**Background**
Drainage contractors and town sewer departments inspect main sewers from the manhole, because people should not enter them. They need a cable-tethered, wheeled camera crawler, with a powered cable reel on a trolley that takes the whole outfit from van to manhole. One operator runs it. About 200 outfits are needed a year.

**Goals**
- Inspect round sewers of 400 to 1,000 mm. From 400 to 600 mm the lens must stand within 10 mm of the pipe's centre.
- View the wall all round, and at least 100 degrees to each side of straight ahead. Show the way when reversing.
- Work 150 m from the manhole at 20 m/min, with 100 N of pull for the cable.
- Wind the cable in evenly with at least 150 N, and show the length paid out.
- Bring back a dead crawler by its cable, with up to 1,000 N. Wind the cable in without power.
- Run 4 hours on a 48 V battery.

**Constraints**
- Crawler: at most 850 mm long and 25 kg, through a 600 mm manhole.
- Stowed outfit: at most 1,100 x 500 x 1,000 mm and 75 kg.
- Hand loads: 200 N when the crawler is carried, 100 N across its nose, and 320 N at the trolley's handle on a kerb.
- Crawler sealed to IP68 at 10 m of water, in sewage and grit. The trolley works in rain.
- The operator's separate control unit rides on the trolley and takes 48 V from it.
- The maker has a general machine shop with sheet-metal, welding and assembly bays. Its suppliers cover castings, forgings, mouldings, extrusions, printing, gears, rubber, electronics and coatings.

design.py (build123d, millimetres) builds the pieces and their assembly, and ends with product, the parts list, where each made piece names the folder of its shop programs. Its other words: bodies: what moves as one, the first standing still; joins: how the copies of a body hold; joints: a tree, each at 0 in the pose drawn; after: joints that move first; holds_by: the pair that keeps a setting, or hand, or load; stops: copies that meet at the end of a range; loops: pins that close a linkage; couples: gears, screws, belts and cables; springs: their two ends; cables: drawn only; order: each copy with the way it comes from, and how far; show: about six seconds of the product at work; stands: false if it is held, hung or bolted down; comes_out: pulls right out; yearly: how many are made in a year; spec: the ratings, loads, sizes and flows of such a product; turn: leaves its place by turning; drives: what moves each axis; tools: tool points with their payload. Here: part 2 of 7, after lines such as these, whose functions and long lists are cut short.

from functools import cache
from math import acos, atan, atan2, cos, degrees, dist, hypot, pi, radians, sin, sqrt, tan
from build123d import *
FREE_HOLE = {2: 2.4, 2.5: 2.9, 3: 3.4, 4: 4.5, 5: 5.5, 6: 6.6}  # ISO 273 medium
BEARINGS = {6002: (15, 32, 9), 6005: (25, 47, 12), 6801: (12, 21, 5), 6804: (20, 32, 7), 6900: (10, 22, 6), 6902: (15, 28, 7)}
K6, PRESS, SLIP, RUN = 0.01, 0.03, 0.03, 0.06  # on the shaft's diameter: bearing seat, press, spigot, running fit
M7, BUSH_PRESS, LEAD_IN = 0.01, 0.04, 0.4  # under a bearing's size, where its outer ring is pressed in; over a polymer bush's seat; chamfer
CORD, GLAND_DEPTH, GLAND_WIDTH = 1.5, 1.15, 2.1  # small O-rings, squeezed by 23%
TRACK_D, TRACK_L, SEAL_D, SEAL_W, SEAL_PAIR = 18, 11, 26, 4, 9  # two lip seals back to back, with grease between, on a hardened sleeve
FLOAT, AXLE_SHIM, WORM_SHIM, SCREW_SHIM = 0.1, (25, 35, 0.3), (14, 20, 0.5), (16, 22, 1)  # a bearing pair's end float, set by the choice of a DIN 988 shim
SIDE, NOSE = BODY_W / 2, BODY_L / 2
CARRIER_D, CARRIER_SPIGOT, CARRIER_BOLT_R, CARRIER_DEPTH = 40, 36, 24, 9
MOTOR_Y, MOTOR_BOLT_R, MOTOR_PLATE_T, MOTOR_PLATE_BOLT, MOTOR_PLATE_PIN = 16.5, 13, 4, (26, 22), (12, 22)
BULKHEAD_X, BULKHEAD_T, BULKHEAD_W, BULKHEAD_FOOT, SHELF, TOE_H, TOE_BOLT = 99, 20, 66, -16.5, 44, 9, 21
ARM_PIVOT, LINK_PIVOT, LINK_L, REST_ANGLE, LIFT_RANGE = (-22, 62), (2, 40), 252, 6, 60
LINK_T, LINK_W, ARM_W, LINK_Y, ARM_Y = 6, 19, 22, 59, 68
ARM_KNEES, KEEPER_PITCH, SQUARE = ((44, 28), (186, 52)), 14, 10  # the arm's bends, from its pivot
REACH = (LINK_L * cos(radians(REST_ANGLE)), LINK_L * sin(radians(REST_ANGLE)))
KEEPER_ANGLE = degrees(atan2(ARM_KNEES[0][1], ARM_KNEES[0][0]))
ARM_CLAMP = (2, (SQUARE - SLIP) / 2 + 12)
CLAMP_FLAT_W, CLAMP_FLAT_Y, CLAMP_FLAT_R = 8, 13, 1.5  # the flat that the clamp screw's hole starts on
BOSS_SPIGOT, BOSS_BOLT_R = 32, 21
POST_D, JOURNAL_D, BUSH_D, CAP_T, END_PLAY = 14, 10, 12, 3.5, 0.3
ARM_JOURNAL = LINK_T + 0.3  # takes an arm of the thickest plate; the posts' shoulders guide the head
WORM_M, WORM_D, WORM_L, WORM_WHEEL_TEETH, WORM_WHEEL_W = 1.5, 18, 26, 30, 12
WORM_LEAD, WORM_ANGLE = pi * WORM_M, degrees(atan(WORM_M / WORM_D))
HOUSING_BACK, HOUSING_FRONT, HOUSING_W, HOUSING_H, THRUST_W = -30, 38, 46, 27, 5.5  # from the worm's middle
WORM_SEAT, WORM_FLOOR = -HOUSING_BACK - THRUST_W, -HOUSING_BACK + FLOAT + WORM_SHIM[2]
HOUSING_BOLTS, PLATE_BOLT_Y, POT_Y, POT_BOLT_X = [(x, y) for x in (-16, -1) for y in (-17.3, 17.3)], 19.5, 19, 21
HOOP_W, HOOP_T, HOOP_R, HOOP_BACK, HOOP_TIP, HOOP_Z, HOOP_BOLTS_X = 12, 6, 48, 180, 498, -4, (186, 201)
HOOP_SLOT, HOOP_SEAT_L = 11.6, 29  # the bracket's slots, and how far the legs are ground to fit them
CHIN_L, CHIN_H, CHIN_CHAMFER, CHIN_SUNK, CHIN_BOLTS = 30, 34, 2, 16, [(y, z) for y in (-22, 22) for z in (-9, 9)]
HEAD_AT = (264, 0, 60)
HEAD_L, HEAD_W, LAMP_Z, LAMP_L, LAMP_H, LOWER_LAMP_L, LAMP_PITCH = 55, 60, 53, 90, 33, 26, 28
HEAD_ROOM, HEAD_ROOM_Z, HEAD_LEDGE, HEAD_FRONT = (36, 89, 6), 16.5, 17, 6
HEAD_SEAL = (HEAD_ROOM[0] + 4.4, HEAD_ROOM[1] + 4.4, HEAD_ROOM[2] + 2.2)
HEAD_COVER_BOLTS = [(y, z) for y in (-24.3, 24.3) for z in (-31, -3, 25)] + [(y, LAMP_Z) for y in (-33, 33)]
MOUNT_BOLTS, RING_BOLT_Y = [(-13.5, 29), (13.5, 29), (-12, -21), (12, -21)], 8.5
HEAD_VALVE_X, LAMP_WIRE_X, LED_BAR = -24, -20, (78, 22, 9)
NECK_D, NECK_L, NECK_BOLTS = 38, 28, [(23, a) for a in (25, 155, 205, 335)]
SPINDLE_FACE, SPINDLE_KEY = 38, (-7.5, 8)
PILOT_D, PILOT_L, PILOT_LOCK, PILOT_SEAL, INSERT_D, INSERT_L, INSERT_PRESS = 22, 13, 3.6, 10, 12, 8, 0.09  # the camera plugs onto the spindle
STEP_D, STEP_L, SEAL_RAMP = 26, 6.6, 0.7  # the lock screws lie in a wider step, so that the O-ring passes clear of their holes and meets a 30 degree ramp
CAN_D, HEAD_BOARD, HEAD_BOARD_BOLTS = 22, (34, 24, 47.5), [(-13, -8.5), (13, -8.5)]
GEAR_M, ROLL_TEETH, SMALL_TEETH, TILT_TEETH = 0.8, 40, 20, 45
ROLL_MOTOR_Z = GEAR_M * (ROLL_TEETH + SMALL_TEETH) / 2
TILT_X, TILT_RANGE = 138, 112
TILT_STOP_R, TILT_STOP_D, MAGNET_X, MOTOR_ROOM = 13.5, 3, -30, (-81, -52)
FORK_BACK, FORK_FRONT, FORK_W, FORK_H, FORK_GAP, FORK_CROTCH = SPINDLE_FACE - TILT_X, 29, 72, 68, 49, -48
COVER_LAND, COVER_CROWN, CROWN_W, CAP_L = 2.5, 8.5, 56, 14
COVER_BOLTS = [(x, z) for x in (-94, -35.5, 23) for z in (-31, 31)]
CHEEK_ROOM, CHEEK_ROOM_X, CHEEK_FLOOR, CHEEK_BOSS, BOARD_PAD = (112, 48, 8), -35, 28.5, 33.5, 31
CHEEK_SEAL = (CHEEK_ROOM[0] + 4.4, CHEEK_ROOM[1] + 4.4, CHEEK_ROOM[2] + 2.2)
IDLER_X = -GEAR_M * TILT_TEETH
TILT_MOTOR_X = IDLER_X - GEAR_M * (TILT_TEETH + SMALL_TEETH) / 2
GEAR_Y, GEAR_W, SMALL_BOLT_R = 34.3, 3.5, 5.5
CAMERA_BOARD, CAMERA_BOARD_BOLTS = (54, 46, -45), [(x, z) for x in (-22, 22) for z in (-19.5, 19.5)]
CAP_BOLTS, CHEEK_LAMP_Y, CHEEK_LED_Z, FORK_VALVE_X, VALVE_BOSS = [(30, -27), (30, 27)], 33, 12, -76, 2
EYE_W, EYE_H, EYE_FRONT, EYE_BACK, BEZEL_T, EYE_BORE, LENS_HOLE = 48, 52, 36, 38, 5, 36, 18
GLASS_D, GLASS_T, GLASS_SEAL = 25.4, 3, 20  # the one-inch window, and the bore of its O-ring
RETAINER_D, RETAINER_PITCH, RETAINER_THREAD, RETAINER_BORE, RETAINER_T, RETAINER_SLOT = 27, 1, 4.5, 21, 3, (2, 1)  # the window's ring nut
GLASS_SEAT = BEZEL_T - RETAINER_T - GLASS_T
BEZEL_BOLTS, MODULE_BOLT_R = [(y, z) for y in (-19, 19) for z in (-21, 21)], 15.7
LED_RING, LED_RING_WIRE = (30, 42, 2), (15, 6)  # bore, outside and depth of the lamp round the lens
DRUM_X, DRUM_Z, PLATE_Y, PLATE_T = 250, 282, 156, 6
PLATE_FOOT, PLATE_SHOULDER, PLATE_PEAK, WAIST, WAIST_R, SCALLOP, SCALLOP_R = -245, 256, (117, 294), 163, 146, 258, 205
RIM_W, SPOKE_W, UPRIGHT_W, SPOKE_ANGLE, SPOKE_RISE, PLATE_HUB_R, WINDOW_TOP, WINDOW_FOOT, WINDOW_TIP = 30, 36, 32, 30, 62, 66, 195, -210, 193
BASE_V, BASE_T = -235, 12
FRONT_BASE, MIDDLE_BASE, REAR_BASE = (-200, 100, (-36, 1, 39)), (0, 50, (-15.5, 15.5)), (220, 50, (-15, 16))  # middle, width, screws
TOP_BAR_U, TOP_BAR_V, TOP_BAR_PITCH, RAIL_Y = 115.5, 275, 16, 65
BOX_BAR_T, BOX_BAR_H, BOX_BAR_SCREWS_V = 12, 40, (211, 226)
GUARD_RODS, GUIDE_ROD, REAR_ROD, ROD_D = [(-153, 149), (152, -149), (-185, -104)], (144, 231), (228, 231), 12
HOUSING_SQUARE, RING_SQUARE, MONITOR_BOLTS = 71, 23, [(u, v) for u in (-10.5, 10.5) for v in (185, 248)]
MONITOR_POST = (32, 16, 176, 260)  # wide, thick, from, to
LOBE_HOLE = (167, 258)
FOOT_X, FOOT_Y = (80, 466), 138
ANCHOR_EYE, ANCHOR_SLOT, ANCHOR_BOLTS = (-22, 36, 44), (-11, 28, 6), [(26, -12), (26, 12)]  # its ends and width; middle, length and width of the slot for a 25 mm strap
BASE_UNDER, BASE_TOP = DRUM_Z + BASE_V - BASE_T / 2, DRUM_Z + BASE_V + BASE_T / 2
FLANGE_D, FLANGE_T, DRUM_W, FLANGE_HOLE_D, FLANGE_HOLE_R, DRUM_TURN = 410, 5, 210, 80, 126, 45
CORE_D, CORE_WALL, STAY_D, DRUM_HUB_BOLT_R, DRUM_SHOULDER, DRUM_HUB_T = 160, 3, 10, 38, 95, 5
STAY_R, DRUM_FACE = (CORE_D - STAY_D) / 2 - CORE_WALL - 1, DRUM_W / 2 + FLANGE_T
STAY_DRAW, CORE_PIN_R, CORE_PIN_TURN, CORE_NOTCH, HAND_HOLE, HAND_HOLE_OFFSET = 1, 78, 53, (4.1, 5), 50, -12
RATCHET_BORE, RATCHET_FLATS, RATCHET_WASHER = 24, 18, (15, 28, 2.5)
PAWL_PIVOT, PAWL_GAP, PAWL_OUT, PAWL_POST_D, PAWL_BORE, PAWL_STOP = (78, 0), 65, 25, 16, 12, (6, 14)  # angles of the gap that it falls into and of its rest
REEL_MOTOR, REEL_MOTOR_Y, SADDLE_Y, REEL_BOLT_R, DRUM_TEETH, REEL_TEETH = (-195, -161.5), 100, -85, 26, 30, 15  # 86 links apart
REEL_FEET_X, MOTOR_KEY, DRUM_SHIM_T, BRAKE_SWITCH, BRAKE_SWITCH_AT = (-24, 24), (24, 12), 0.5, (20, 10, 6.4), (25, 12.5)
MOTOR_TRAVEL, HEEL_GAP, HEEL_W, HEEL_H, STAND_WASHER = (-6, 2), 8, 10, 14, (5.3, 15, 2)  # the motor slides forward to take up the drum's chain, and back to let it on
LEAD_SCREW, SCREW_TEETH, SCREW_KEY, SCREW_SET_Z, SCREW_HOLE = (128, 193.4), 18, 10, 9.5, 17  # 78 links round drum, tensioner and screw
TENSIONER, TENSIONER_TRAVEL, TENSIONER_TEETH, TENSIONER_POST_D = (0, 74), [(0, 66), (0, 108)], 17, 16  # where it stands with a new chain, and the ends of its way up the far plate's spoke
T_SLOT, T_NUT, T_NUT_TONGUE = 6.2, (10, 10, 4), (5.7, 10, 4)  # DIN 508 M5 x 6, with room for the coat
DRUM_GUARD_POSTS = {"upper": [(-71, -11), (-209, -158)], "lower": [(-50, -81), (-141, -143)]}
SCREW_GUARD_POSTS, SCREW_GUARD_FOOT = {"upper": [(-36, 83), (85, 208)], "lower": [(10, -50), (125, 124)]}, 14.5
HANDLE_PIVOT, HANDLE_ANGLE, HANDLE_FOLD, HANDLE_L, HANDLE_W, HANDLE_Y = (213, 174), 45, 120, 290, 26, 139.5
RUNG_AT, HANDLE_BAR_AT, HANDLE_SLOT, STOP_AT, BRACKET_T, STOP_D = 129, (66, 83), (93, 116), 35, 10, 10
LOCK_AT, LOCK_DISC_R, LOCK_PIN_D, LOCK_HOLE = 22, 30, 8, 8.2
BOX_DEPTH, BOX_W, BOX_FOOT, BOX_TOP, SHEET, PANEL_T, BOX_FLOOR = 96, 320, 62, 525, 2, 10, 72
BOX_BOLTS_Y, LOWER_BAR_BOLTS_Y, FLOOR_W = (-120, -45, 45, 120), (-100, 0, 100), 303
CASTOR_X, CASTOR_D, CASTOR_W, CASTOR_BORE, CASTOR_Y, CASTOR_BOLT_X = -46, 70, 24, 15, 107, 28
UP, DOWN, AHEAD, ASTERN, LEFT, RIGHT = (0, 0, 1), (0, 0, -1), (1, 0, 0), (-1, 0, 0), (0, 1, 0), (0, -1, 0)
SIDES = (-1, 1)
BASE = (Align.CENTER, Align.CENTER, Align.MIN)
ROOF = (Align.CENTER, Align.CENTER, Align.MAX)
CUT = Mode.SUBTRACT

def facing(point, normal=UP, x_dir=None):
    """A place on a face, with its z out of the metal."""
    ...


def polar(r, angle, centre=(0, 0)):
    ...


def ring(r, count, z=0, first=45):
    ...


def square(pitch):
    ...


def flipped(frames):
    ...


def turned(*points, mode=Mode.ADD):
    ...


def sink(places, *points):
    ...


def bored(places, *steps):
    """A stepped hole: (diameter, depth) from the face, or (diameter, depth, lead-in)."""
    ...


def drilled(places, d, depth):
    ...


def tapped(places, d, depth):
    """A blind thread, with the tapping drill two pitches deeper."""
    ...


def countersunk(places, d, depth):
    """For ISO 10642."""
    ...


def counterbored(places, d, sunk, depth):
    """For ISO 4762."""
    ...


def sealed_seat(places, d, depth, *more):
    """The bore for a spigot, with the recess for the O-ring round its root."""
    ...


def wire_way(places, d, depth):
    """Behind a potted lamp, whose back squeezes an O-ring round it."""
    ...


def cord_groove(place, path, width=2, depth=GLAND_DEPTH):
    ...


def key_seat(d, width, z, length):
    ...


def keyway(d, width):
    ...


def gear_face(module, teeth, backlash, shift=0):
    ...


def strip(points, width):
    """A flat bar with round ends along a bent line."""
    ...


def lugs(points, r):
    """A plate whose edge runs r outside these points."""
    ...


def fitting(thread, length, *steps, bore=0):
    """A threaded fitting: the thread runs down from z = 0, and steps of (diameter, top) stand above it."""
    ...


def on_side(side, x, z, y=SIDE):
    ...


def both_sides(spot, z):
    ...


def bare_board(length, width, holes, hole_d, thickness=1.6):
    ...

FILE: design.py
def make_lift_motor_plate():
    """z = 0 on the gearbox's face."""
    with BuildPart() as plate:
        with BuildSketch():
            RectangleRounded(HOUSING_W + 2, 32, 4)
        extrude(amount=4)
        bored([facing((0, 0, 0), DOWN)], (17, 1.6), (11, 4))
        countersunk(ring(MOTOR_BOLT_R + 0.5, 4, 4), 3, 4)
        drilled([Pos(side * PLATE_BOLT_Y, 0, 4) for side in SIDES], FREE_HOLE[3], 4)
    return plate.part


def make_worm():
    """Single start, right-handed, self-locking, with a radial and a thrust bearing at each end."""
    tip, root, journal = WORM_D / 2 + WORM_M, WORM_D / 2 - 1.25 * WORM_M, (10 + K6) / 2
    with BuildPart(mode=Mode.PRIVATE) as turn:
        with BuildSketch(Plane.XZ):
            half = [(r, WORM_LEAD / 4 + 0.03 + (r - WORM_D / 2) * tan(radians(20))) for r in (root, tip + 0.2)]
            Polygon(*half, *[(r, -z) for r, z in half[::-1]], align=None)
        sweep(path=Edge.make_helix(WORM_LEAD, WORM_LEAD, WORM_D / 2), is_frenet=True)
    with BuildPart() as worm:
        turned((0, HOUSING_BACK + END_PLAY), (journal, HOUSING_BACK + END_PLAY, LEAD_IN), (journal, 6 - WORM_SEAT), (6.25, 6 - WORM_SEAT), (6.25, -WORM_L / 2), (tip, -WORM_L / 2, 1.5), (tip, WORM_L / 2, 1.5),
               (6.25, WORM_L / 2), (6.25, WORM_SEAT - 6), (journal, WORM_SEAT - 6), (journal, -HOUSING_BACK - END_PLAY, LEAD_IN), (0, -HOUSING_BACK - END_PLAY))
        for k in range(-4, 4):
            add(turn.part.moved(Pos(0, 0, k * WORM_LEAD)), mode=CUT)
        with Locations((0, 0, HOUSING_BACK)):
            Box(4.1, 14, 7, align=BASE, mode=CUT)
    return worm.part


WHEEL_HUB, WHEEL_SCREW, LIFT_SHAFT_D, LIFT_KEY = 14.5, 10.5, 17, (4, 18)
LIFT_BEARING, SQUARE_BLANK = ARM_Y - SIDE - TRACK_L - BEARINGS[6902][2], 13.6


@cache
def worm_wheel():
    """Throated: its teeth wrap the worm and bear along lines. z along the lift shaft."""
    twist, r = degrees(tan(radians(WORM_ANGLE)) / (WORM_M * WORM_WHEEL_TEETH / 2)), WORM_D / 2
    throat = [(z, r - sqrt(r**2 - z**2)) for z in (k * WORM_WHEEL_W / 4 for k in range(-2, 3))]
    sections = [gear_face(WORM_M, WORM_WHEEL_TEETH, 0.2 + 0.1 * rise, rise).moved(Location((0, 0, z), z * twist)) for z, rise in throat]
    with BuildPart() as wheel:
        loft(sections)
        turned((0, 0), (15, 0), (15, WHEEL_HUB, LEAD_IN), (0, WHEEL_HUB))
        bored([facing((0, 0, -WORM_WHEEL_W / 2), DOWN)], (LIFT_SHAFT_D, 21, LEAD_IN))
        keyway(LIFT_SHAFT_D, 5)
        drilled([Rot(0, 0, 45) * facing((15, 0, WHEEL_SCREW), AHEAD)], 4, 8)
    return wheel.part


def make_lift_shaft():
    """Its inside is."""
    middle, journal, inner, tip = (LIFT_SHAFT_D - SLIP) / 2, (15 + K6) / 2, SIDE + LIFT_BEARING, ARM_Y + LINK_T - 0.2
    end = [(journal, ARM_Y, 0.5), (SQUARE_BLANK / 2, ARM_Y), (SQUARE_BLANK / 2, tip - 1), (SQUARE / 2 - 0.8, tip), (0, tip)]  # lead-ins for bearing, sleeve and arm
    with BuildPart() as shaft:
        turned(*[(r, -z, *chamfered) for r, z, *chamfered in end[::-1]], (journal, -inner), (middle, -inner), (middle, -10), (10.5, -10), (10.5, -WORM_WHEEL_W / 2), (middle, -WORM_WHEEL_W / 2),
               (middle, inner, LEAD_IN), (journal, inner), *end)
        with BuildSketch(facing((0, 0, ARM_Y)), facing((0, 0, -ARM_Y), DOWN)):
            Circle(8)
            Rectangle(SQUARE - SLIP, SQUARE - SLIP, mode=CUT)
        extrude(amount=LINK_T, mode=CUT)
        key_seat(LIFT_SHAFT_D, 5, *LIFT_KEY)
        tapped([facing((0, 0, side * tip), (0, 0, side)) for side in SIDES], 5, 10)
    return shaft.part


def make_lift_boss():
    """Holds a 6902 bearing and two lip seals; z = 0 on the body's side."""
    spigot, nose, shoulder = (BOSS_SPIGOT - SLIP) / 2, ARM_Y - SIDE - 1, LIFT_BEARING + BEARINGS[6902][2] + FLOAT
    with BuildPart() as boss:
        turned((14, -10, LEAD_IN), (spigot, -10, LEAD_IN), (spigot, 0), (25, 0), (25, 3), (17, 3), (17, nose, 2), (SEAL_D / 2, nose, LEAD_IN), (SEAL_D / 2, nose - SEAL_PAIR),
               (11, nose - SEAL_PAIR), (11, shoulder), (14, shoulder))
        countersunk(ring(BOSS_BOLT_R, 4, 3), 3, 3)
    return boss.part


@cache
def lift_pot_case():
    with BuildPart() as case:
        with BuildSketch():
            Circle(15)
            with Locations((SHELF - ARM_PIVOT[1], -6)):
                Rectangle(4, POT_BOLT_X + 10, align=Align.MIN)
            Circle(11, mode=CUT)
        extrude(amount=4, both=True)
        drilled([facing((SHELF - ARM_PIVOT[1] + 4, POT_BOLT_X, 0), AHEAD)], FREE_HOLE[3], 4)
    return case.part


def make_lift_arm():
    """Arched over the front axle; a screw in its edge clamps the square on the lift shaft."""
    with BuildPart() as arm:
        with BuildSketch():
            add(strip([(0, 0), *ARM_KNEES, REACH], ARM_W))
            Rectangle(SQUARE, SQUARE, mode=CUT)
            with Locations((ARM_CLAMP[0], CLAMP_FLAT_Y)):
                RectangleRounded(CLAMP_FLAT_W, ARM_W, CLAMP_FLAT_R, align=(Align.CENTER, Align.MIN), mode=CUT)
        extrude(amount=LINK_T / 2, both=True)
        drilled([Pos(*REACH, LINK_T / 2)], BUSH_D, LINK_T)
        drilled([Pos(*polar(KEEPER_PITCH, KEEPER_ANGLE), LINK_T / 2)], 3, LINK_T)
        drilled([facing((*ARM_CLAMP, 0), LEFT)], 3, 13)
    return arm.part


def make_lift_link():
    with BuildPart() as link:
        with BuildSketch():
            add(strip([(0, 0), (LINK_L, 0)], LINK_W))
        extrude(amount=LINK_T / 2, both=True)
        drilled([Pos(x, 0, LINK_T / 2) for x in (0, LINK_L)], BUSH_D, LINK_T)
    return link.part


def make_arm_keeper():
    with BuildPart() as keeper:
        with BuildSketch():
            add(strip([(0, 0), (KEEPER_PITCH, 0)], 17))
        extrude(amount=4)
        countersunk([Pos(0, 0, 4)], 5, 4)
        countersunk([Pos(KEEPER_PITCH, 0, 4)], 3, 4)
    return keeper.part


def pivot_post(stand, journal=LINK_T):
    """Stands 1 deep in a spot face at z = 0; its screw runs right through it."""
    foot, pin, top = (POST_D - SLIP) / 2, (JOURNAL_D - RUN) / 2, stand + journal + END_PLAY
    with BuildPart() as post:
        turned((2.75, -1), (foot, -1, 0.3), (foot, stand), (pin, stand), (pin, top, LEAD_IN), (2.75, top))
    return post.part


def make_base_post():
    return pivot_post(LINK_Y - SIDE - END_PLAY / 2)


def make_link_post():
    return pivot_post(LINK_Y - HEAD_W / 2 - END_PLAY / 2)


def make_arm_post():
    return pivot_post(ARM_Y - HEAD_W / 2 - END_PLAY / 2, ARM_JOURNAL)


def make_end_cap():
    with BuildPart() as cap:
        turned((0, 0), (8, 0), (8, CAP_T, 0.6), (0, CAP_T))
        countersunk([Pos(0, 0, CAP_T)], 5, CAP_T)
    return cap.part


def make_hoop():
    """Guards the camera, and is the crawler's handle; the ends of its legs are ground to fit the bracket's slots."""
    bend = HOOP_TIP - HOOP_R - HOOP_T / 2
    with BuildPart() as hoop:
        with BuildSketch():
            for r, mode in ((HOOP_R + HOOP_T / 2, Mode.ADD), (HOOP_R - HOOP_T / 2, CUT)):
                with Locations((bend - HOOP_BACK, 0)):
                    Circle(r, mode=mode)
                    Rectangle(bend - HOOP_BACK, 2 * r, align=(Align.MAX, Align.CENTER), mode=mode)
        extrude(amount=HOOP_W / 2, both=True)
        with Locations(*[facing((HOOP_SEAT_L / 2, 0, side * (HOOP_SLOT - RUN) / 2), (0, 0, side)) for side in SIDES]):
            Box(HOOP_SEAT_L, 2 * (HOOP_R + HOOP_T), HOOP_W, align=BASE, mode=CUT)
        drilled([on_side(side, x - HOOP_BACK, 0, HOOP_R + HOOP_T / 2) for side in SIDES for x in HOOP_BOLTS_X], FREE_HOLE[4], HOOP_T)
    return hoop.part


def make_hoop_bracket():
    """x = 0 on the body's nose. The flanks of its slots take the moment of the hoop's legs, which the screws only keep in.."""
    floor = HOOP_R - HOOP_T / 2
    with BuildPart() as bracket:
        with BuildSketch(Plane.XZ) as outline:
            Rectangle(CHIN_L, CHIN_H, align=(Align.MIN, Align.CENTER))
            chamfer(outline.vertices().group_by(Axis.X)[-1], CHIN_CHAMFER)
        extrude(amount=floor + HOOP_T, both=True)
        with Locations(*[on_side(side, CHIN_L / 2, 0, floor) for side in SIDES]):
            Box(CHIN_L, HOOP_SLOT, HOOP_T, align=BASE, mode=CUT)
        counterbored([facing((CHIN_L, *p), AHEAD) for p in CHIN_BOLTS], 5, CHIN_SUNK, CHIN_L)
        tapped([on_side(side, x - NOSE, 0, floor) for side in SIDES for x in HOOP_BOLTS_X], 4, 9.5)
    return bracket.part


# ---------------------------------------------------------------- crawler: head
ARM_EYE, LINK_EYE = ((x + REACH[0] - HEAD_AT[0], z + REACH[1] - HEAD_AT[2]) for x, z in (ARM_PIVOT, LINK_PIVOT))
LAMP_BOLTS = [(side * LAMP_PITCH / 2, 0) for side in SIDES]
HEAD_VALVE = facing((HEAD_VALVE_X, 2.5 - LAMP_L / 2, LAMP_Z), RIGHT)


def ahead(x, y=0, z=0):
    return facing((x, y, z), AHEAD)


def astern(x, y=0, z=0):
    return facing((x, y, z), ASTERN)


def head_outline(lamps):
    """Seen from the front: the middle block and its lamp bars, with a cutter's radius between them."""
    under, r = LAMP_Z - LAMP_H / 2, 5.5
    centre = LAMP_Z - sqrt((LAMP_H / 2 + r) ** 2 - (HEAD_W / 2 + r - (LAMP_L - LAMP_H) / 2) ** 2)
    touch = Vector(HEAD_W / 2 + r, centre) + (Vector((LAMP_L - LAMP_H) / 2, LAMP_Z) - Vector(HEAD_W / 2 + r, centre)).normalized() * r
    with BuildSketch() as outline:
        for side in lamps:
            with Locations((0, side * (centre + touch.Y) / 2)):
                Rectangle(2 * touch.X, touch.Y - centre)
            with Locations(*[(y * (HEAD_W / 2 + r), side * centre) for y in SIDES]):
                Circle(r, mode=CUT)
        Rectangle(HEAD_W, 2 * under)
        with Locations(*[(0, side * LAMP_Z) for side in lamps]):
            SlotOverall(LAMP_L, LAMP_H)
    return outline.sketch


def make_head_block():
    with BuildPart() as block:
        extrude(ahead(0) * head_outline(SIDES), amount=LOWER_LAMP_L, dir=ASTERN)
        extrude(ahead(0) * head_outline([1]), amount=HEAD_L, dir=ASTERN)
        with BuildSketch(ahead(-HEAD_L, 0, HEAD_ROOM_Z)):  # room for the roll drive
            RectangleRounded(*HEAD_ROOM)
        extrude(amount=HEAD_L - HEAD_LEDGE, mode=CUT)
        with BuildSketch(ahead(-HEAD_LEDGE)):
            Circle(17.6)
            with Locations((0, ROLL_MOTOR_Z)):
                Circle(10)
        extrude(amount=HEAD_LEDGE - HEAD_FRONT, mode=CUT)
        with BuildSketch(*[ahead(0, 0, side * LAMP_Z) for side in SIDES]):
            SlotOverall(LED_BAR[0] + 0.2, LED_BAR[1] + 0.2)
        extrude(amount=-LED_BAR[2], mode=CUT)
        with BuildSketch(HEAD_VALVE):
            Rectangle(18, LAMP_H)
        extrude(amount=3, mode=CUT)
        drilled([HEAD_VALVE], 6, LAMP_L / 2 - 2.5 - HEAD_ROOM[0] / 2 + 1)
        cord_groove(astern(-HEAD_L, 0, HEAD_ROOM_Z), HEAD_SEAL)
        tapped([astern(-HEAD_L, *p) for p in HEAD_COVER_BOLTS], 3, 7)
        tapped([astern(-HEAD_LEDGE, *p) for p in MOUNT_BOLTS + [(y, HEAD_BOARD[2] + z) for y, z in HEAD_BOARD_BOLTS]], 2.5, 5.2)
        sealed_seat([ahead(0)], CARRIER_SPIGOT, 3, (29, HEAD_FRONT))
        tapped([ahead(0, *polar(*p)) for p in NECK_BOLTS], 3, 5.8)
        tapped([ahead(-LED_BAR[2], y, side * LAMP_Z) for side in SIDES for y, _ in LAMP_BOLTS], 3, 5)
        wire_way([ahead(-LED_BAR[2], 0, LAMP_Z)], 4, HEAD_LEDGE - LED_BAR[2])
        wire_way([ahead(-LED_BAR[2], 0, -LAMP_Z)], 4, 14)
        bored([facing((LAMP_WIRE_X, 0, -LAMP_Z - LAMP_H / 2), DOWN)], (5, 7), (4.2, 42))  # plugged for good, with sealant
        for x, z in (ARM_EYE, LINK_EYE):
            bored([on_side(side, x, z, HEAD_W / 2 + 5) for side in SIDES], (POST_D, 6), (5, 13.6), (4.2, 14.8))
    return block.part


def make_head_cover():
    """z = 0 on the head block's back; x across, y up."""
    with BuildPart() as cover:
        extrude(head_outline([1]), amount=3)
        countersunk([Pos(*p, 3) for p in HEAD_COVER_BOLTS], 3, 3)
        drilled([Pos(0, LAMP_Z - 2, 3)], 12, 3)
        drilled([Pos(0, ROLL_MOTOR_Z, 3)], CAN_D, 3)
    return cover.part


def make_motor_can():
    """Bonded into the head's cover from inside, round the roll motor's tail."""
    r = (CAN_D - RUN) / 2
    with BuildPart() as can:
        turned((9.5, -1.5, LEAD_IN), (13, -1.5), (13, 0), (r, 0), (r, 22.5, 0.8), (0, 22.5), (0, 21), (9.5, 21))
    return can.part


def make_head_board():
    return bare_board(*HEAD_BOARD[:2], HEAD_BOARD_BOLTS, 2.7)


def make_lamp_bezel():
    with BuildPart() as bezel:
        with BuildSketch():
            SlotOverall(LAMP_L, LAMP_H)
        extrude(amount=5)
        chamfer(bezel.faces().sort_by(Axis.Z)[-1].edges(), 1.5)
        bored([Pos(k * LAMP_PITCH, 0, 5) for k in (-1, 0, 1)], (18, 5, 0.8))
        countersunk([Pos(*p, 5) for p in LAMP_BOLTS], 3, 5)
    return bezel.part


@cache
def led_bar():
    with BuildPart() as bar:
        with BuildSketch():
            SlotOverall(*LED_BAR[:2])
        extrude(amount=-LED_BAR[2])
        with GridLocations(LAMP_PITCH, 0, 3, 1):
            Cylinder(8.9, 4, align=BASE)
        drilled([Pos(*p) for p in LAMP_BOLTS], FREE_HOLE[3], LED_BAR[2])
    return bar.part


def make_neck():
    """Holds two 6804 bearings; z = 0 on the head block."""
    spigot, seat = (CARRIER_SPIGOT - SLIP) / 2, (32 - M7) / 2
    with BuildPart() as neck:
        turned((seat, -2.8, LEAD_IN), (spigot, -2.8, LEAD_IN), (spigot, 0), (26, 0), (26, 15, 1.5), (NECK_D / 2, 15), (NECK_D / 2, NECK_L, 1), (11.5, NECK_L, 0.6), (11.5, 21.5), (13, 21.5), (13, 21), (seat, 21))
        drilled([Pos(*polar(*p), 15) for p in NECK_BOLTS], FREE_HOLE[3], 15)
        with BuildSketch(Plane.XY.offset(7)):
            for r, angle in NECK_BOLTS:
                with Locations(polar(r + 3, angle)):
                    SlotCenterToCenter(6, 7, rotation=angle)
        extrude(amount=8, mode=CUT)
    return neck.part


SPINDLE_SEAL, ROLL_GEAR_BACK, SPINDLE_TAIL, LOCK_FLOOR = 24.7, -12, -15.5, 10.5


def make_roll_spindle():
    """Hollow, with the slip ring's rubber bush in its tail and the camera's socket in its nose."""
    journal, land, step, pilot, tail = (20 + K6) / 2, (23 - 0.1) / 2, (STEP_D - SLIP) / 2, (PILOT_D - RUN) / 2, SPINDLE_TAIL
    groove, nose = SPINDLE_FACE + PILOT_SEAL, SPINDLE_FACE + PILOT_L
    with BuildPart() as spindle:
        turned((4, tail + 6), (5.5, tail + 6), (5.5, tail, LEAD_IN), (journal, tail, LEAD_IN), (journal, ROLL_GEAR_BACK - 1.3), (9.5, ROLL_GEAR_BACK - 1.3), (9.5, ROLL_GEAR_BACK), (journal, ROLL_GEAR_BACK),
               (journal, 21), (land, 21, LEAD_IN), (land, SPINDLE_SEAL - 1), (10.25, SPINDLE_SEAL - 1), (10.25, SPINDLE_SEAL + 1), (land, SPINDLE_SEAL + 1), (land, NECK_L + 0.5),
               (NECK_D / 2, NECK_L + 0.5, LEAD_IN), (NECK_D / 2, SPINDLE_FACE, LEAD_IN), (step, SPINDLE_FACE), (step, SPINDLE_FACE + STEP_L, 0.3), (pilot, SPINDLE_FACE + STEP_L),
               (pilot, groove - 1), (9.8, groove - 1), (9.8, groove + 1), (pilot, groove + 1), (pilot, nose, 0.6), (INSERT_D / 2, nose, LEAD_IN), (INSERT_D / 2, nose - 10), (4, nose - 10))
        drilled([facing((side * step, 0, SPINDLE_FACE + PILOT_LOCK), (side, 0, 0)) for side in SIDES], 4.1, step - LOCK_FLOOR)  # the camera's two lock screws bottom in these
        key_seat(20, 3, *SPINDLE_KEY)
    return spindle.part


@cache
def camera_socket():
    """z = 0 on the spindle's nose."""
    with BuildPart() as socket:
        Cylinder((INSERT_D + INSERT_PRESS) / 2, 10, align=ROOF)
        bored([Pos()], (8.1, 5.2, LEAD_IN))
    return socket.part


@cache
def camera_connector():
    with BuildPart() as plug:
        turned((0, -5), (4, -5, LEAD_IN), (4, 0.2), ((INSERT_D + INSERT_PRESS) / 2, 0.2), ((INSERT_D + INSERT_PRESS) / 2, INSERT_L, LEAD_IN), (0, INSERT_L))
    return plug.part


def make_bearing_spacer():
    """Between the neck's inner rings."""
    with BuildPart() as spacer:
        turned((10.05, 0, 0.3), (11.7, 0), (11.7, 10), (10.05, 10, 0.3))
    return spacer.part


def spur_gear(teeth, width, bore):
    with BuildPart() as gear:
        extrude(gear_face(GEAR_M, teeth, 0.06), amount=width)
        bored([facing((0, 0, 0), DOWN)], (bore, width, 0.3))
    return gear.part


def make_roll_gear():
    with BuildPart() as gear:
        add(spur_gear(ROLL_TEETH, 5, 20.05))
        turned((10.025, 5), (12.6, 5), (12.6, 9), (10.025, 9))
        keyway(20, 3)
    return gear.part


SMALL_W, SMALL_HUB = GEAR_W + 0.5, 4.5


def make_camera_pinion():
    """For the roll motor and the tilt motor."""
    with BuildPart() as pinion:
        extrude(gear_face(GEAR_M, SMALL_TEETH, 0.06), amount=SMALL_W)
        turned((0, -SMALL_HUB), (4.5, -SMALL_HUB, 0.3), (4.5, 0), (0, 0))
        bored([facing((0, 0, -SMALL_HUB), DOWN)], (3, SMALL_HUB + SMALL_W, 0.3))
        drilled([ahead(4.5, 0, -SMALL_HUB / 2)], 2, 4)
    return pinion.part


def make_tilt_gear():
    """The ends of its groove meet the fork's stop pin."""
    with BuildPart() as gear:
        add(spur_gear(TILT_TEETH, GEAR_W, 10))
        with BuildSketch():
            with BuildLine(mode=Mode.PRIVATE):
                track = CenterArc((0, 0), TILT_STOP_R, 0.4 - TILT_RANGE, 2 * TILT_RANGE - 0.8)
            SlotArc(track, TILT_STOP_D + 0.2)
        extrude(amount=2, mode=CUT)
    return gear.part


def make_tilt_idler():
    return spur_gear(TILT_TEETH, GEAR_W, 6)


def make_idler_pin():
    """z = 0 on its boss."""
    top = GEAR_W + 0.2
    with BuildPart() as pin:
        turned((0, 0), ((6 - RUN) / 2, 0, 0.3), ((6 - RUN) / 2, top), (4.5, top), (4.5, top + 1.2), (0, top + 1.2))
        countersunk([Pos(0, 0, top + 1.2)], 2.5, top + 1.2)
    return pin.part


def make_roll_motor_plate():
    """Carries the roll motor and the slip ring."""
    with BuildPart() as plate:
        with BuildSketch():
            with Locations((0, 4.5)):
                RectangleRounded(HEAD_ROOM[0] - 1, 60, 5.5)
        extrude(amount=2)
        drilled([Pos(0, 0, 2)], 9, 2)
        drilled([Pos(0, ROLL_MOTOR_Z, 2)], 6, 2)
        countersunk([Pos(side * SMALL_BOLT_R, ROLL_MOTOR_Z, 2) for side in SIDES], 2, 2)
        drilled([Pos(side * RING_BOLT_Y, 0, 2) for side in SIDES], 2, 2)
        drilled([Pos(*p, 2) for p in MOUNT_BOLTS], FREE_HOLE[2.5], 2)
    return plate.part


@cache
def capsule_case():
    with BuildPart() as case:
        turned((0, -20), (6.25, -20), (6.25, -2), (11, -2), (11, 0), (4.1, 0), (4.1, -6), (0, -6))
        drilled([Pos(side * RING_BOLT_Y, 0) for side in SIDES], FREE_HOLE[2], 2)
    return case.part


# ---------------------------------------------------------------- crawler: camera
CHEEK_WIRES = [ahead(FORK_FRONT, side * (CHEEK_FLOOR + 2.5), CHEEK_LED_Z) for side in SIDES]
LOCK_SCREWS = [facing((FORK_BACK + PILOT_LOCK, 0, side * FORK_H / 2), (0, 0, side)) for side in SIDES]

FORK_VALVE = facing((FORK_VALVE_X, 0, -FORK_H / 2 - VALVE_BOSS), DOWN)


def make_fork():
    """Its pockets are."""
    half, step, floor = FORK_W / 2, STEP_L + 0.2, PILOT_L + 0.2
    with BuildPart() as fork:
        with BuildSketch() as plan:
            with Locations((FORK_BACK, 0)):
                Rectangle(FORK_FRONT - FORK_BACK, FORK_W, align=(Align.MIN, Align.CENTER))
            with Locations((FORK_CROTCH, 0)):
                RectangleRounded(100, FORK_GAP, 5.5, align=(Align.MIN, Align.CENTER), mode=CUT)
        extrude(amount=FORK_H / 2, both=True)
        for side in SIDES:
            with BuildSketch(on_side(side, CHEEK_ROOM_X, 0, half)):
                RectangleRounded(*CHEEK_ROOM)
            extrude(amount=CHEEK_FLOOR - half, mode=CUT)
            with BuildSketch(on_side(side, 0, 0, CHEEK_FLOOR)):
                Circle(13)
                if side < 0:
                    with Locations((IDLER_X, 0)):
                        Circle(5)
                    with Locations((-2.5, 0)):
                        SlotCenterToCenter(5, 26)
            extrude(amount=CHEEK_BOSS - CHEEK_FLOOR)
            bored([on_side(side, 0, 0, CHEEK_BOSS)], (21 - M7, 5, LEAD_IN), (17, 5.3), (12.1, CHEEK_BOSS - FORK_GAP / 2, 0.4))
            cord_groove(on_side(side, CHEEK_ROOM_X, 0, half), CHEEK_SEAL)
            tapped([on_side(side, x, z, half) for x, z in COVER_BOLTS], 2.5, 6.5)
            tapped([ahead(FORK_FRONT, side * y, z) for y, z in CAP_BOLTS], 2.5, 5)
            wire_way([CHEEK_WIRES[side > 0]], 3, 12)
        with BuildSketch(on_side(1, CAMERA_BOARD[2], 0, CHEEK_FLOOR)):  # ledges under the board
            with Locations((0, -20.5), (0, 20.5)):
                Rectangle(CAMERA_BOARD[0] + 7, 7)
            with GridLocations(CAMERA_BOARD[0] + 7, 39, 2, 2):
                RectangleRounded(7, 9, 3.4, mode=CUT)
        extrude(amount=BOARD_PAD - CHEEK_FLOOR)
        tapped([on_side(1, CAMERA_BOARD[2] + x, z, BOARD_PAD) for x, z in CAMERA_BOARD_BOLTS], 2, 4.1)
        with BuildSketch(on_side(1, sum(MOTOR_ROOM) / 2, 0, CHEEK_FLOOR)):  # room for the tilt motor
            RectangleRounded(MOTOR_ROOM[1] - MOTOR_ROOM[0], 30, 7)
        extrude(amount=2 - 2 * CHEEK_FLOOR, mode=CUT)
        drilled([on_side(-1, TILT_MOTOR_X, 0, CHEEK_FLOOR)], 6, 2)
        countersunk([on_side(-1, TILT_MOTOR_X, side * SMALL_BOLT_R, CHEEK_FLOOR) for side in SIDES], 2, 2)
        drilled([on_side(-1, -76, 8, CHEEK_FLOOR)], 6, 2)  # the right lamp's wires
        tapped([on_side(-1, IDLER_X, 0, CHEEK_BOSS)], 2.5, 6)
        drilled([on_side(-1, -TILT_STOP_R, 0, CHEEK_BOSS)], TILT_STOP_D - PRESS, 6.5)
        bored([astern(FORK_BACK)], (STEP_D, step, 0.8), (PILOT_D, floor), (INSERT_D, MOTOR_ROOM[0] - FORK_BACK))
        sink([astern(FORK_BACK + step)], (PILOT_D / 2 + SEAL_RAMP, 0), (PILOT_D / 2, -SEAL_RAMP / tan(radians(30))))
        bored(LOCK_SCREWS, (FREE_HOLE[4], 11), (4, FORK_H / 2 - LOCK_FLOOR))
        with Locations(FORK_VALVE):
            Cylinder(10, VALVE_BOSS, align=ROOF)
        bored([FORK_VALVE], (6, 9), (5, FORK_H / 2 + VALVE_BOSS - 12))
    return fork.part


def crown(base):
    """The section of a side cover: x along the camera's height, y out from the fork's side."""
    with BuildSketch() as section:
        with BuildLine():
            Polyline((-CROWN_W / 2, COVER_LAND), (-FORK_H / 2, COVER_LAND), (-FORK_H / 2, base), (FORK_H / 2, base), (FORK_H / 2, COVER_LAND), (CROWN_W / 2, COVER_LAND))
            ThreePointArc((CROWN_W / 2, COVER_LAND), (0, COVER_CROWN), (-CROWN_W / 2, COVER_LAND))
        make_face()
    return section.sketch


COVER_L, COVER_X = FORK_FRONT - FORK_BACK, (FORK_FRONT + FORK_BACK) / 2


def make_fork_cover():
    """z = 0 on the fork's side."""
    with BuildPart() as cover:
        extrude(Plane.YZ * crown(0), amount=COVER_L / 2, both=True)
        with BuildSketch():  # room for gears and board
            RectangleRounded(CHEEK_ROOM[0] - 1, 41, 8)
        extrude(amount=3.6, mode=CUT)
        drilled([Pos(x - COVER_X, z, COVER_LAND) for x, z in COVER_BOLTS], FREE_HOLE[2.5], COVER_LAND)
    return cover.part


def make_lamp_cap():
    """x along the camera's height, y out from the fork's side, z = 0 on the cheek's end."""
    half = FORK_W / 2
    with BuildPart() as cap:
        with BuildSketch() as outline:
            with BuildLine():
                Polyline((-FORK_H / 2, 0), (-FORK_H / 2, FORK_GAP / 2 - half), (FORK_H / 2, FORK_GAP / 2 - half), (FORK_H / 2, 0))
                ThreePointArc((FORK_H / 2, 0), (0, COVER_CROWN), (-FORK_H / 2, 0))
            make_face()
            fillet(outline.vertices(), 2.5)
        extrude(amount=CAP_L)
        chamfer(cap.faces().sort_by(Axis.Z)[-1].edges(), 1.5)
        with BuildSketch():
            with Locations((0, CHEEK_LAMP_Y - half)):
                SlotOverall(38.2, 13.2)
        extrude(amount=5, mode=CUT)
        bored([Pos(side * CHEEK_LED_Z, CHEEK_LAMP_Y - half, CAP_L) for side in SIDES], (10, CAP_L - 5, 0.8))
        counterbored([Pos(z, y - half, CAP_L) for y, z in CAP_BOLTS], 2.5, 6, CAP_L)
    return cap.part


@cache
def cheek_lamp():
    with BuildPart() as lamp:
        with BuildSketch():
            SlotOverall(38, 13)
        extrude(amount=5)
        with GridLocations(2 * CHEEK_LED_Z, 0, 2, 1):
            Cylinder(4.95, CAP_L - 1, align=BASE)
    return lamp.part


def make_tilt_housing():
    with BuildPart() as housing:
        with BuildSketch(Plane.XZ) as outline:
            Circle(EYE_BACK)
            Rectangle(EYE_FRONT, EYE_H, align=(Align.MIN, Align.CENTER))
            with Locations((EYE_FRONT, 0)):
                Rectangle(2 * EYE_BACK, EYE_H, align=(Align.MAX, Align.CENTER), mode=Mode.INTERSECT)
            fillet(outline.vertices().filter_by(lambda v: v.X < 0 and abs(v.Y) > 1), 12)
        extrude(amount=EYE_W / 2, both=True)
        sealed_seat([ahead(EYE_FRONT)], EYE_BORE, 62)
        tapped([ahead(EYE_FRONT, *p) for p in BEZEL_BOLTS], 2.5, 6)
        bored([on_side(side, 0, 0, EYE_W / 2) for side in SIDES], (10, 8, 0.3))
        drilled([on_side(1, MAGNET_X, 0, EYE_W / 2)], 6.1, 3.5)  # the magnet that marks straight ahead lies under epoxy
    return housing.part


def make_camera_bezel():
    """z = 0 on the tilt housing."""
    with BuildPart() as bezel:
        with BuildSketch():
            RectangleRounded(EYE_W, EYE_H, 3)
        extrude(amount=BEZEL_T)
        chamfer(bezel.faces().sort_by(Axis.Z)[-1].edges(), 1)
        turned((0, -4), ((EYE_BORE - SLIP) / 2, -4, LEAD_IN), ((EYE_BORE - SLIP) / 2, 0), (0, 0))
        bored([Pos(0, 0, BEZEL_T)], (RETAINER_D, RETAINER_THREAD), (RETAINER_D - RETAINER_PITCH, BEZEL_T - GLASS_SEAT), (LENS_HOLE, BEZEL_T + 4))
        with BuildSketch(Plane.XY.offset(GLASS_SEAT)):
            Circle(GLASS_SEAL / 2 + GLAND_WIDTH)
            Circle(GLASS_SEAL / 2, mode=CUT)
        extrude(amount=-GLAND_DEPTH, mode=CUT)
        tapped(flipped(ring(MODULE_BOLT_R, 4, -4, 0)), 2, 4.7)
        with BuildSketch(Plane.XY.offset(BEZEL_T)):
            Circle(LED_RING[1] / 2 + 0.1)
            Circle(LED_RING[0] / 2 - 0.1, mode=CUT)
        extrude(amount=-LED_RING[2], mode=CUT)
        drilled([facing((*LED_RING_WIRE, -4), DOWN)], 2, 4 + BEZEL_T - LED_RING[2])
        countersunk([Pos(*p, BEZEL_T) for p in BEZEL_BOLTS], 2.5, BEZEL_T)
    return bezel.part


@cache
def glass():
    with BuildPart() as disc:
        turned((0, 0), (GLASS_D / 2, 0, 0.2), (GLASS_D / 2, GLASS_T, 0.2), (0, GLASS_T))
    return disc.part


def make_window_retainer():
    """Screwed in with threadlocker until the window lies on its shoulder."""
    with BuildPart() as retainer:
        turned((RETAINER_BORE / 2, 0), (RETAINER_D / 2, 0), (RETAINER_D / 2, RETAINER_T, 0.3), (RETAINER_BORE / 2, RETAINER_T, 0.8))
        with Locations((0, 0, RETAINER_T)):
            Box(2 * RETAINER_D, *RETAINER_SLOT, align=ROOF, mode=CUT)
    return retainer.part


@cache
def camera_module():
    with BuildPart() as module:
        Cylinder(17.7, 2, align=ROOF)
        with BuildSketch():
            RectangleRounded(26, 26, 4)
        extrude(amount=-55)
        drilled(ring(MODULE_BOLT_R, 4, 0, 0), FREE_HOLE[2], 2)
        drilled([Pos()], 18, 1.5)
        drilled([Pos(*LED_RING_WIRE)], 3.5, 2)
    return module.part


@cache
def led_ring():
    """Potted into the bezel, so that it lights what the lens looks at; z = 0 on the bezel's face."""
    bore, outside, depth = LED_RING
    with BuildPart() as lamp:
        turned((bore / 2, -depth), (outside / 2, -depth), (outside / 2, 0), (bore / 2, 0))
        with PolarLocations((bore + outside) / 4, 8):
            Cylinder(2.5, 0.8, align=BASE)
    return lamp.part


def trunnion(gear_seat):
    """Pressed into the tilt housing, whose side is z = 0, with a sealant that stays soft."""
    seat, journal = (10 + PRESS) / 2, (12 + K6) / 2
    groove, collar, back = 1.2, CHEEK_BOSS - EYE_W / 2, GEAR_Y - EYE_W / 2
    end = [(seat, back), (seat, back + GEAR_W, 0.3), (0, back + GEAR_W)] if gear_seat else [(0, back)]
    with BuildPart() as pin:
        turned((0, -6), (seat, -6, LEAD_IN), (seat, 0), (journal, 0, 0.3), (journal, groove), (4.8, groove), (4.8, groove + 2), (journal, groove + 2), (journal, collar), (7.25, collar), (7.25, back), *end)
        bored([Pos(0, 0, end[-1][1])], (6, 8), (5, 10 if gear_seat else back + 6))
    return pin.part


def make_drive_trunnion():
    return trunnion(True)


def make_wire_trunnion():
    return trunnion(False)


def make_camera_board():
    return bare_board(*CAMERA_BOARD[:2], CAMERA_BOARD_BOLTS, 2.2)


# ---------------------------------------------------------------- trolley: frame
def on_plate(side, u, v, y=PLATE_Y + PLATE_T):
    return facing((DRUM_X + u, side * y, DRUM_Z + v), (0, side, 0), (-side, 0, 0))


BAR_BOLTS = [(u + step, BASE_V) for u, _, steps in (FRONT_BASE, MIDDLE_BASE, REAR_BASE) for step in steps] + [(end * TOP_BAR_U, TOP_BAR_V + k * TOP_BAR_PITCH / 2) for end in SIDES for k in SIDES]
RODS = [*GUARD_RODS, GUIDE_ROD, REAR_ROD]
BOX_BAR_BOLTS = [(BOX_BAR_T / 2 - DRUM_X, v) for v in BOX_BAR_SCREWS_V]
DRUM_GUARD_BOLTS, SCREW_GUARD_BOLTS = ([post for half in guard.values() for post in half] for guard in (DRUM_GUARD_POSTS, SCREW_GUARD_POSTS))
LOCK = polar(LOCK_AT, HANDLE_ANGLE, HANDLE_PIVOT)
HANDLE_STOPS = [polar((HANDLE_W + STOP_D) / 2, angle + way * 90, polar(STOP_AT, angle, HANDLE_PIVOT)) for angle, way in ((HANDLE_ANGLE, 1), (HANDLE_ANGLE - HANDLE_FOLD, -1))]


def side_plate(side):
    """Origin on the drum's axis, z out of the trolley."""
    slope, half = tan(radians(SPOKE_ANGLE)), SPOKE_W / 2 / cos(radians(SPOKE_ANGLE))
    edge, over, under = UPRIGHT_W / 2, SPOKE_RISE + half, SPOKE_RISE - half
    with BuildSketch() as windows:
        tip = (WINDOW_TIP, under + WINDOW_TIP * slope)
        Polygon((0, SPOKE_W / 2), (DRUM_X, SPOKE_W / 2), polar(RIM_W, SPOKE_ANGLE - 90, tip), tip, (0, under), align=None)
        Circle(PLATE_HUB_R, mode=CUT)
        with Locations((WAIST + WAIST_R, 0)):
            Circle(WAIST_R + RIM_W, mode=CUT)
        add(windows.faces().sort_by(SortBy.AREA)[-1], mode=Mode.REPLACE)
        mirror(about=Plane.XZ)
        for way, reach in ((1, WINDOW_TOP), (-1, -WINDOW_FOOT)):
            Polygon((edge, way * (over + edge * slope)), ((reach - over) / slope, way * reach), (edge, way * reach), align=None)
        fillet(windows.vertices(), 5)
        mirror(about=Plane.YZ)
    with BuildPart() as plate:
        with BuildSketch() as outline:
            half_edge = [(DRUM_X, PLATE_FOOT), (DRUM_X, PLATE_SHOULDER), PLATE_PEAK]
            Polygon(*half_edge, *[(-u, v) for u, v in half_edge[::-1]], align=None)
            with Locations((WAIST + WAIST_R, 0), (-WAIST - WAIST_R, 0)):
                Circle(WAIST_R, mode=CUT)
            with Locations((0, SCALLOP + SCALLOP_R)):
                Circle(hypot(PLATE_PEAK[0], SCALLOP + SCALLOP_R - PLATE_PEAK[1]) + 0.01, mode=CUT)
            fillet(outline.vertices(), 18)
            add(windows.sketch, mode=CUT)
        extrude(amount=PLATE_T)
        small = BOX_BAR_BOLTS + square(HOUSING_SQUARE) + (MONITOR_BOLTS + square(RING_SQUARE)) * (side < 0)
        for d, spots in ((5, BAR_BOLTS + RODS), (4, small)):
            countersunk([Pos(-side * u, v, PLATE_T) for u, v in spots], d, PLATE_T)
        drilled([Pos(-side * u, v, PLATE_T) for u, v in [HANDLE_PIVOT] + [LOCK] * (side > 0)], 12.5, PLATE_T)
        if side > 0:
            drilled([Pos(-u, v, PLATE_T) for u, v in DRUM_GUARD_BOLTS + SCREW_GUARD_BOLTS], 4, PLATE_T)
            drilled(both_sides(LOBE_HOLE, PLATE_T), 5, PLATE_T)
            for d, (u, v) in ((RATCHET_BORE + 2, (0, 0)), (SCREW_HOLE, LEAD_SCREW), (PAWL_POST_D, PAWL_PIVOT), (PAWL_STOP[0] - PRESS, PAWL_REST)):
                drilled([Pos(-u, v, PLATE_T)], d, PLATE_T)
            extrude(strip([(-u, v + end * T_NUT_TONGUE[1] / 2) for end, (u, v) in zip(SIDES, TENSIONER_TRAVEL)], T_SLOT), amount=PLATE_T, dir=UP, mode=CUT)  # the tensioner's slot
    return plate.part


def make_near_plate():
    return side_plate(-1)


def make_far_plate():
    return side_plate(1)


def cross_bar(width, height, holes, d=5, half=PLATE_Y):
    """Flat bar along Y, tapped in both ends at (x, z)."""
    Box(width, 2 * half, height)
    tapped([on_side(side, x, z, half) for side in SIDES for x, z in holes], d, 2.4 * d)


def base_bar(base, foot_x=None):
    u, width, steps = base
    cross_bar(width, BASE_T, [(step, 0) for step in steps])
    if foot_x:
        drilled([Pos(foot_x - DRUM_X - u, side * FOOT_Y, BASE_T / 2) for side in SIDES], 6, BASE_T)


STAND_Y = REEL_MOTOR_Y + BRACKET_T / 2
STAND_BOLTS = [(REEL_MOTOR[0] + x, y) for x in REEL_FEET_X for y in (STAND_Y, SADDLE_Y)]


def make_front_base_bar():
    """The reel motor's stand and saddle slide in its slots."""
    middle, width, _ = FRONT_BASE
    with BuildPart() as bar:
        base_bar(FRONT_BASE, FOOT_X[0])
        drilled([Pos(BOX_BAR_T / 2 - DRUM_X - middle, y, BASE_T / 2) for y in LOWER_BAR_BOLTS_Y], FREE_HOLE[5], BASE_T)
        drilled([Pos(x - DRUM_X - middle, y, BASE_T / 2) for x, y in ANCHOR_BOLTS], 5, BASE_T)
        for u, y in STAND_BOLTS:
            extrude(strip([(u - middle + shift, y) for shift in MOTOR_TRAVEL], FREE_HOLE[5]), amount=BASE_T / 2, both=True, mode=CUT)
        drilled([ahead(width / 2, STAND_Y)], 5, middle + width / 2 - STAND_BOLTS[-1][0])
    return bar.part


def make_anchor_eye():
    """A strap through its slot holds the trolley back from the manhole. x from the side plates' front edge, z = 0 under the front base bar."""
    first, last, width = ANCHOR_EYE
    middle, slot_l, slot_w = ANCHOR_SLOT
    with BuildPart() as eye:
        with BuildSketch():
            with Locations(((first + last) / 2, 0)):
                RectangleRounded(last - first, width, 6)
            with Locations((middle, 0)):
                SlotOverall(slot_l, slot_w, rotation=90, mode=CUT)
        extrude(amount=-PLATE_T)
        for end in (0, -1):  # no sharp edge for the strap
            chamfer(eye.faces().sort_by(Axis.Z)[end].edges(), 1.5)
        drilled([Pos(x, y, 0) for x, y in ANCHOR_BOLTS], FREE_HOLE[5], PLATE_T)
        drilled([Pos(BOX_BAR_T / 2, 0, 0)], 11, PLATE_T)  # round the head of the middle base screw
    return eye.part


def make_middle_base_bar():
    with BuildPart() as bar:
        base_bar(MIDDLE_BASE)
    return bar.part


def make_rear_base_bar():
    with BuildPart() as bar:
        base_bar(REAR_BASE, FOOT_X[1])
    return bar.part


def make_top_bar():
    with BuildPart() as bar:
        cross_bar(BRACKET_T, 30, [(0, k * TOP_BAR_PITCH / 2) for k in SIDES])
        drilled([ahead(BRACKET_T / 2, side * RAIL_Y) for side in SIDES], FREE_HOLE[5], BRACKET_T)
    return bar.part


RAIL_L = 2 * TOP_BAR_U - BRACKET_T
RAIL_SLOT = [(10, -3), (8.2, -3), (8.2, -5.5), (6.8, -5.5), (4.2, -2.9), (4.2, 2.9), (6.8, 5.5), (8.2, 5.5), (8.2, 3), (10, 3), (10, 9), (9, 10)]
RAIL_SECTION = [polar(hypot(*p), degrees(atan2(p[1], p[0])) + 90 * k) for k in range(4) for p in RAIL_SLOT]


def make_rail():
    """20 x 20 profile with 6 mm slots; the control unit rests on the pair."""
    with BuildPart() as rail:
        with BuildSketch():
            Polygon(*RAIL_SECTION, align=None)
            Circle(2.1, mode=CUT)
        extrude(amount=RAIL_L / 2, both=True)
        drilled([facing((0, 0, end * RAIL_L / 2), (0, 0, end)) for end in SIDES], 5, 12)
    return rail.part


PANEL_Z = BOX_TOP - 1.5
TOP_BOLT_Z, FLOOR_BOLT_Z, UPPER_BAR_Z = PANEL_Z - PANEL_T / 2, BOX_FLOOR + PANEL_T / 2, BOX_TOP - BOX_BAR_H / 2


def make_upper_box_bar():
    with BuildPart() as bar:
        cross_bar(BOX_BAR_T, BOX_BAR_H, [(0, DRUM_Z + v - UPPER_BAR_Z) for v in BOX_BAR_SCREWS_V], 4)
        drilled([ahead(BOX_BAR_T / 2, y, TOP_BOLT_Z - UPPER_BAR_Z) for y in BOX_BOLTS_Y], FREE_HOLE[5], BOX_BAR_T)
    return bar.part


def make_lower_box_bar():
    """z = 0 on the front base bar."""
    with BuildPart() as bar:
        Box(BOX_BAR_T, 2 * PLATE_Y - 32, 30, align=BASE)
        tapped([facing((0, y, 0), DOWN) for y in LOWER_BAR_BOLTS_Y], 5, 12)
        drilled([ahead(BOX_BAR_T / 2, y, FLOOR_BOLT_Z - BASE_TOP) for y in BOX_BOLTS_Y], FREE_HOLE[5], BOX_BAR_T)
    return bar.part


def tapped_rod(d, half, thread=5):
    with BuildPart() as rod:
        Cylinder(d / 2, 2 * half)
        tapped([facing((0, 0, end * half), (0, 0, end)) for end in SIDES], thread, 2.4 * thread)
    return rod.part


def make_tie_rod():
    return tapped_rod(ROD_D, PLATE_Y)


def make_monitor_post():
    """x along the trolley, y up from the drum's axis less its foot, z out of the trolley, 0 on the near plate's inside."""
    width, thick, foot, top = MONITOR_POST
    with BuildPart() as post:
        Box(width, top - foot, thick, align=(Align.CENTER, Align.MIN, Align.MAX))
        drilled([Pos(u, v - foot) for u, v in MONITOR_BOLTS], 4, thick)
        tapped([facing((0, top - foot, -thick / 2), LEFT)], 8, 14)
    return post.part


@cache
def monitor_clamp():
    with BuildPart() as clamp:
        add(fitting(8, 11, (16, 3), (13, 10)))
        with Locations((0, 0, 9)):
            Box(26, 16, 22, align=BASE)
        with Locations(facing((0, -10, 22), LEFT)):
            turned((0, -4), (7, -4, 1.5), (7, 0), (10, 0, 1), (10, 20, 1), (4, 20), (4, 28), (12, 28, 2), (12, 40, 3), (0, 40))
    return clamp.part


@cache
def rubber_foot():
    with BuildPart() as foot:
        turned((3.3, 0), (17.5, 0), (14.5, -BASE_UNDER, 3), (7, -BASE_UNDER), (7, -10), (3.3, -10))
    return foot.part


def make_castor_bracket():
    """Origin on the axle, z out of the trolley; the same on both sides."""
    top = FLOOR_BOLT_Z - CASTOR_D / 2
    with BuildPart() as bracket:
        with BuildSketch():
            add(lugs([(0, 0), (CASTOR_BOLT_X, top - 14), (CASTOR_BOLT_X, top), (-CASTOR_BOLT_X, top), (-CASTOR_BOLT_X, top - 14)], 11))
        extrude(amount=PLATE_T)
        countersunk([Pos(0, 0, PLATE_T)] + [Pos(side * CASTOR_BOLT_X, top, PLATE_T) for side in SIDES], 5, PLATE_T)
    return bracket.part


def make_castor_axle():
    half, shoulder, journal = FLOOR_W / 2, CASTOR_Y - END_PLAY, (CASTOR_BORE - RUN) / 2
    with BuildPart() as axle:
        turned((0, -half), (journal, -half, LEAD_IN), (journal, -shoulder), (9, -shoulder), (9, shoulder), (journal, shoulder), (journal, half, LEAD_IN), (0, half))
        tapped([facing((0, 0, end * half), (0, 0, end)) for end in SIDES], 5, 12)
    return axle.part


@cache
def castor_centre():
    with BuildPart() as wheel:
        turned((CASTOR_BORE / 2 + 0.05, 0), (11, 0), (13, 5), (26, 5), (28, 0), (31, 0), (31, CASTOR_W), (28, CASTOR_W), (26, CASTOR_W - 5), (13, CASTOR_W - 5), (11, CASTOR_W), (CASTOR_BORE / 2 + 0.05, CASTOR_W))
    return wheel.part


@cache
def castor_tread():
    with BuildPart() as tread:
        turned((31, 0), (CASTOR_D / 2, 0, 1.5), (CASTOR_D / 2, CASTOR_W, 1.5), (31, CASTOR_W))
    return tread.part


# ---------------------------------------------------------------- trolley: drum and its drive
def make_drum_flange():
    with BuildPart() as flange:
        with BuildSketch():
            Circle(FLANGE_D / 2)
            Circle(22.2, mode=CUT)
            with PolarLocations(FLANGE_HOLE_R, 6):
                Circle(FLANGE_HOLE_D / 2, mode=CUT)
        extrude(amount=FLANGE_T)
        countersunk(ring(STAY_R, 4, FLANGE_T), 5, FLANGE_T)
        drilled(ring(CORE_PIN_R, 4, FLANGE_T, CORE_PIN_TURN), 4 - PRESS, FLANGE_T)
        drilled(ring(DRUM_HUB_BOLT_R, 4, FLANGE_T), 5, FLANGE_T)
    return flange.part
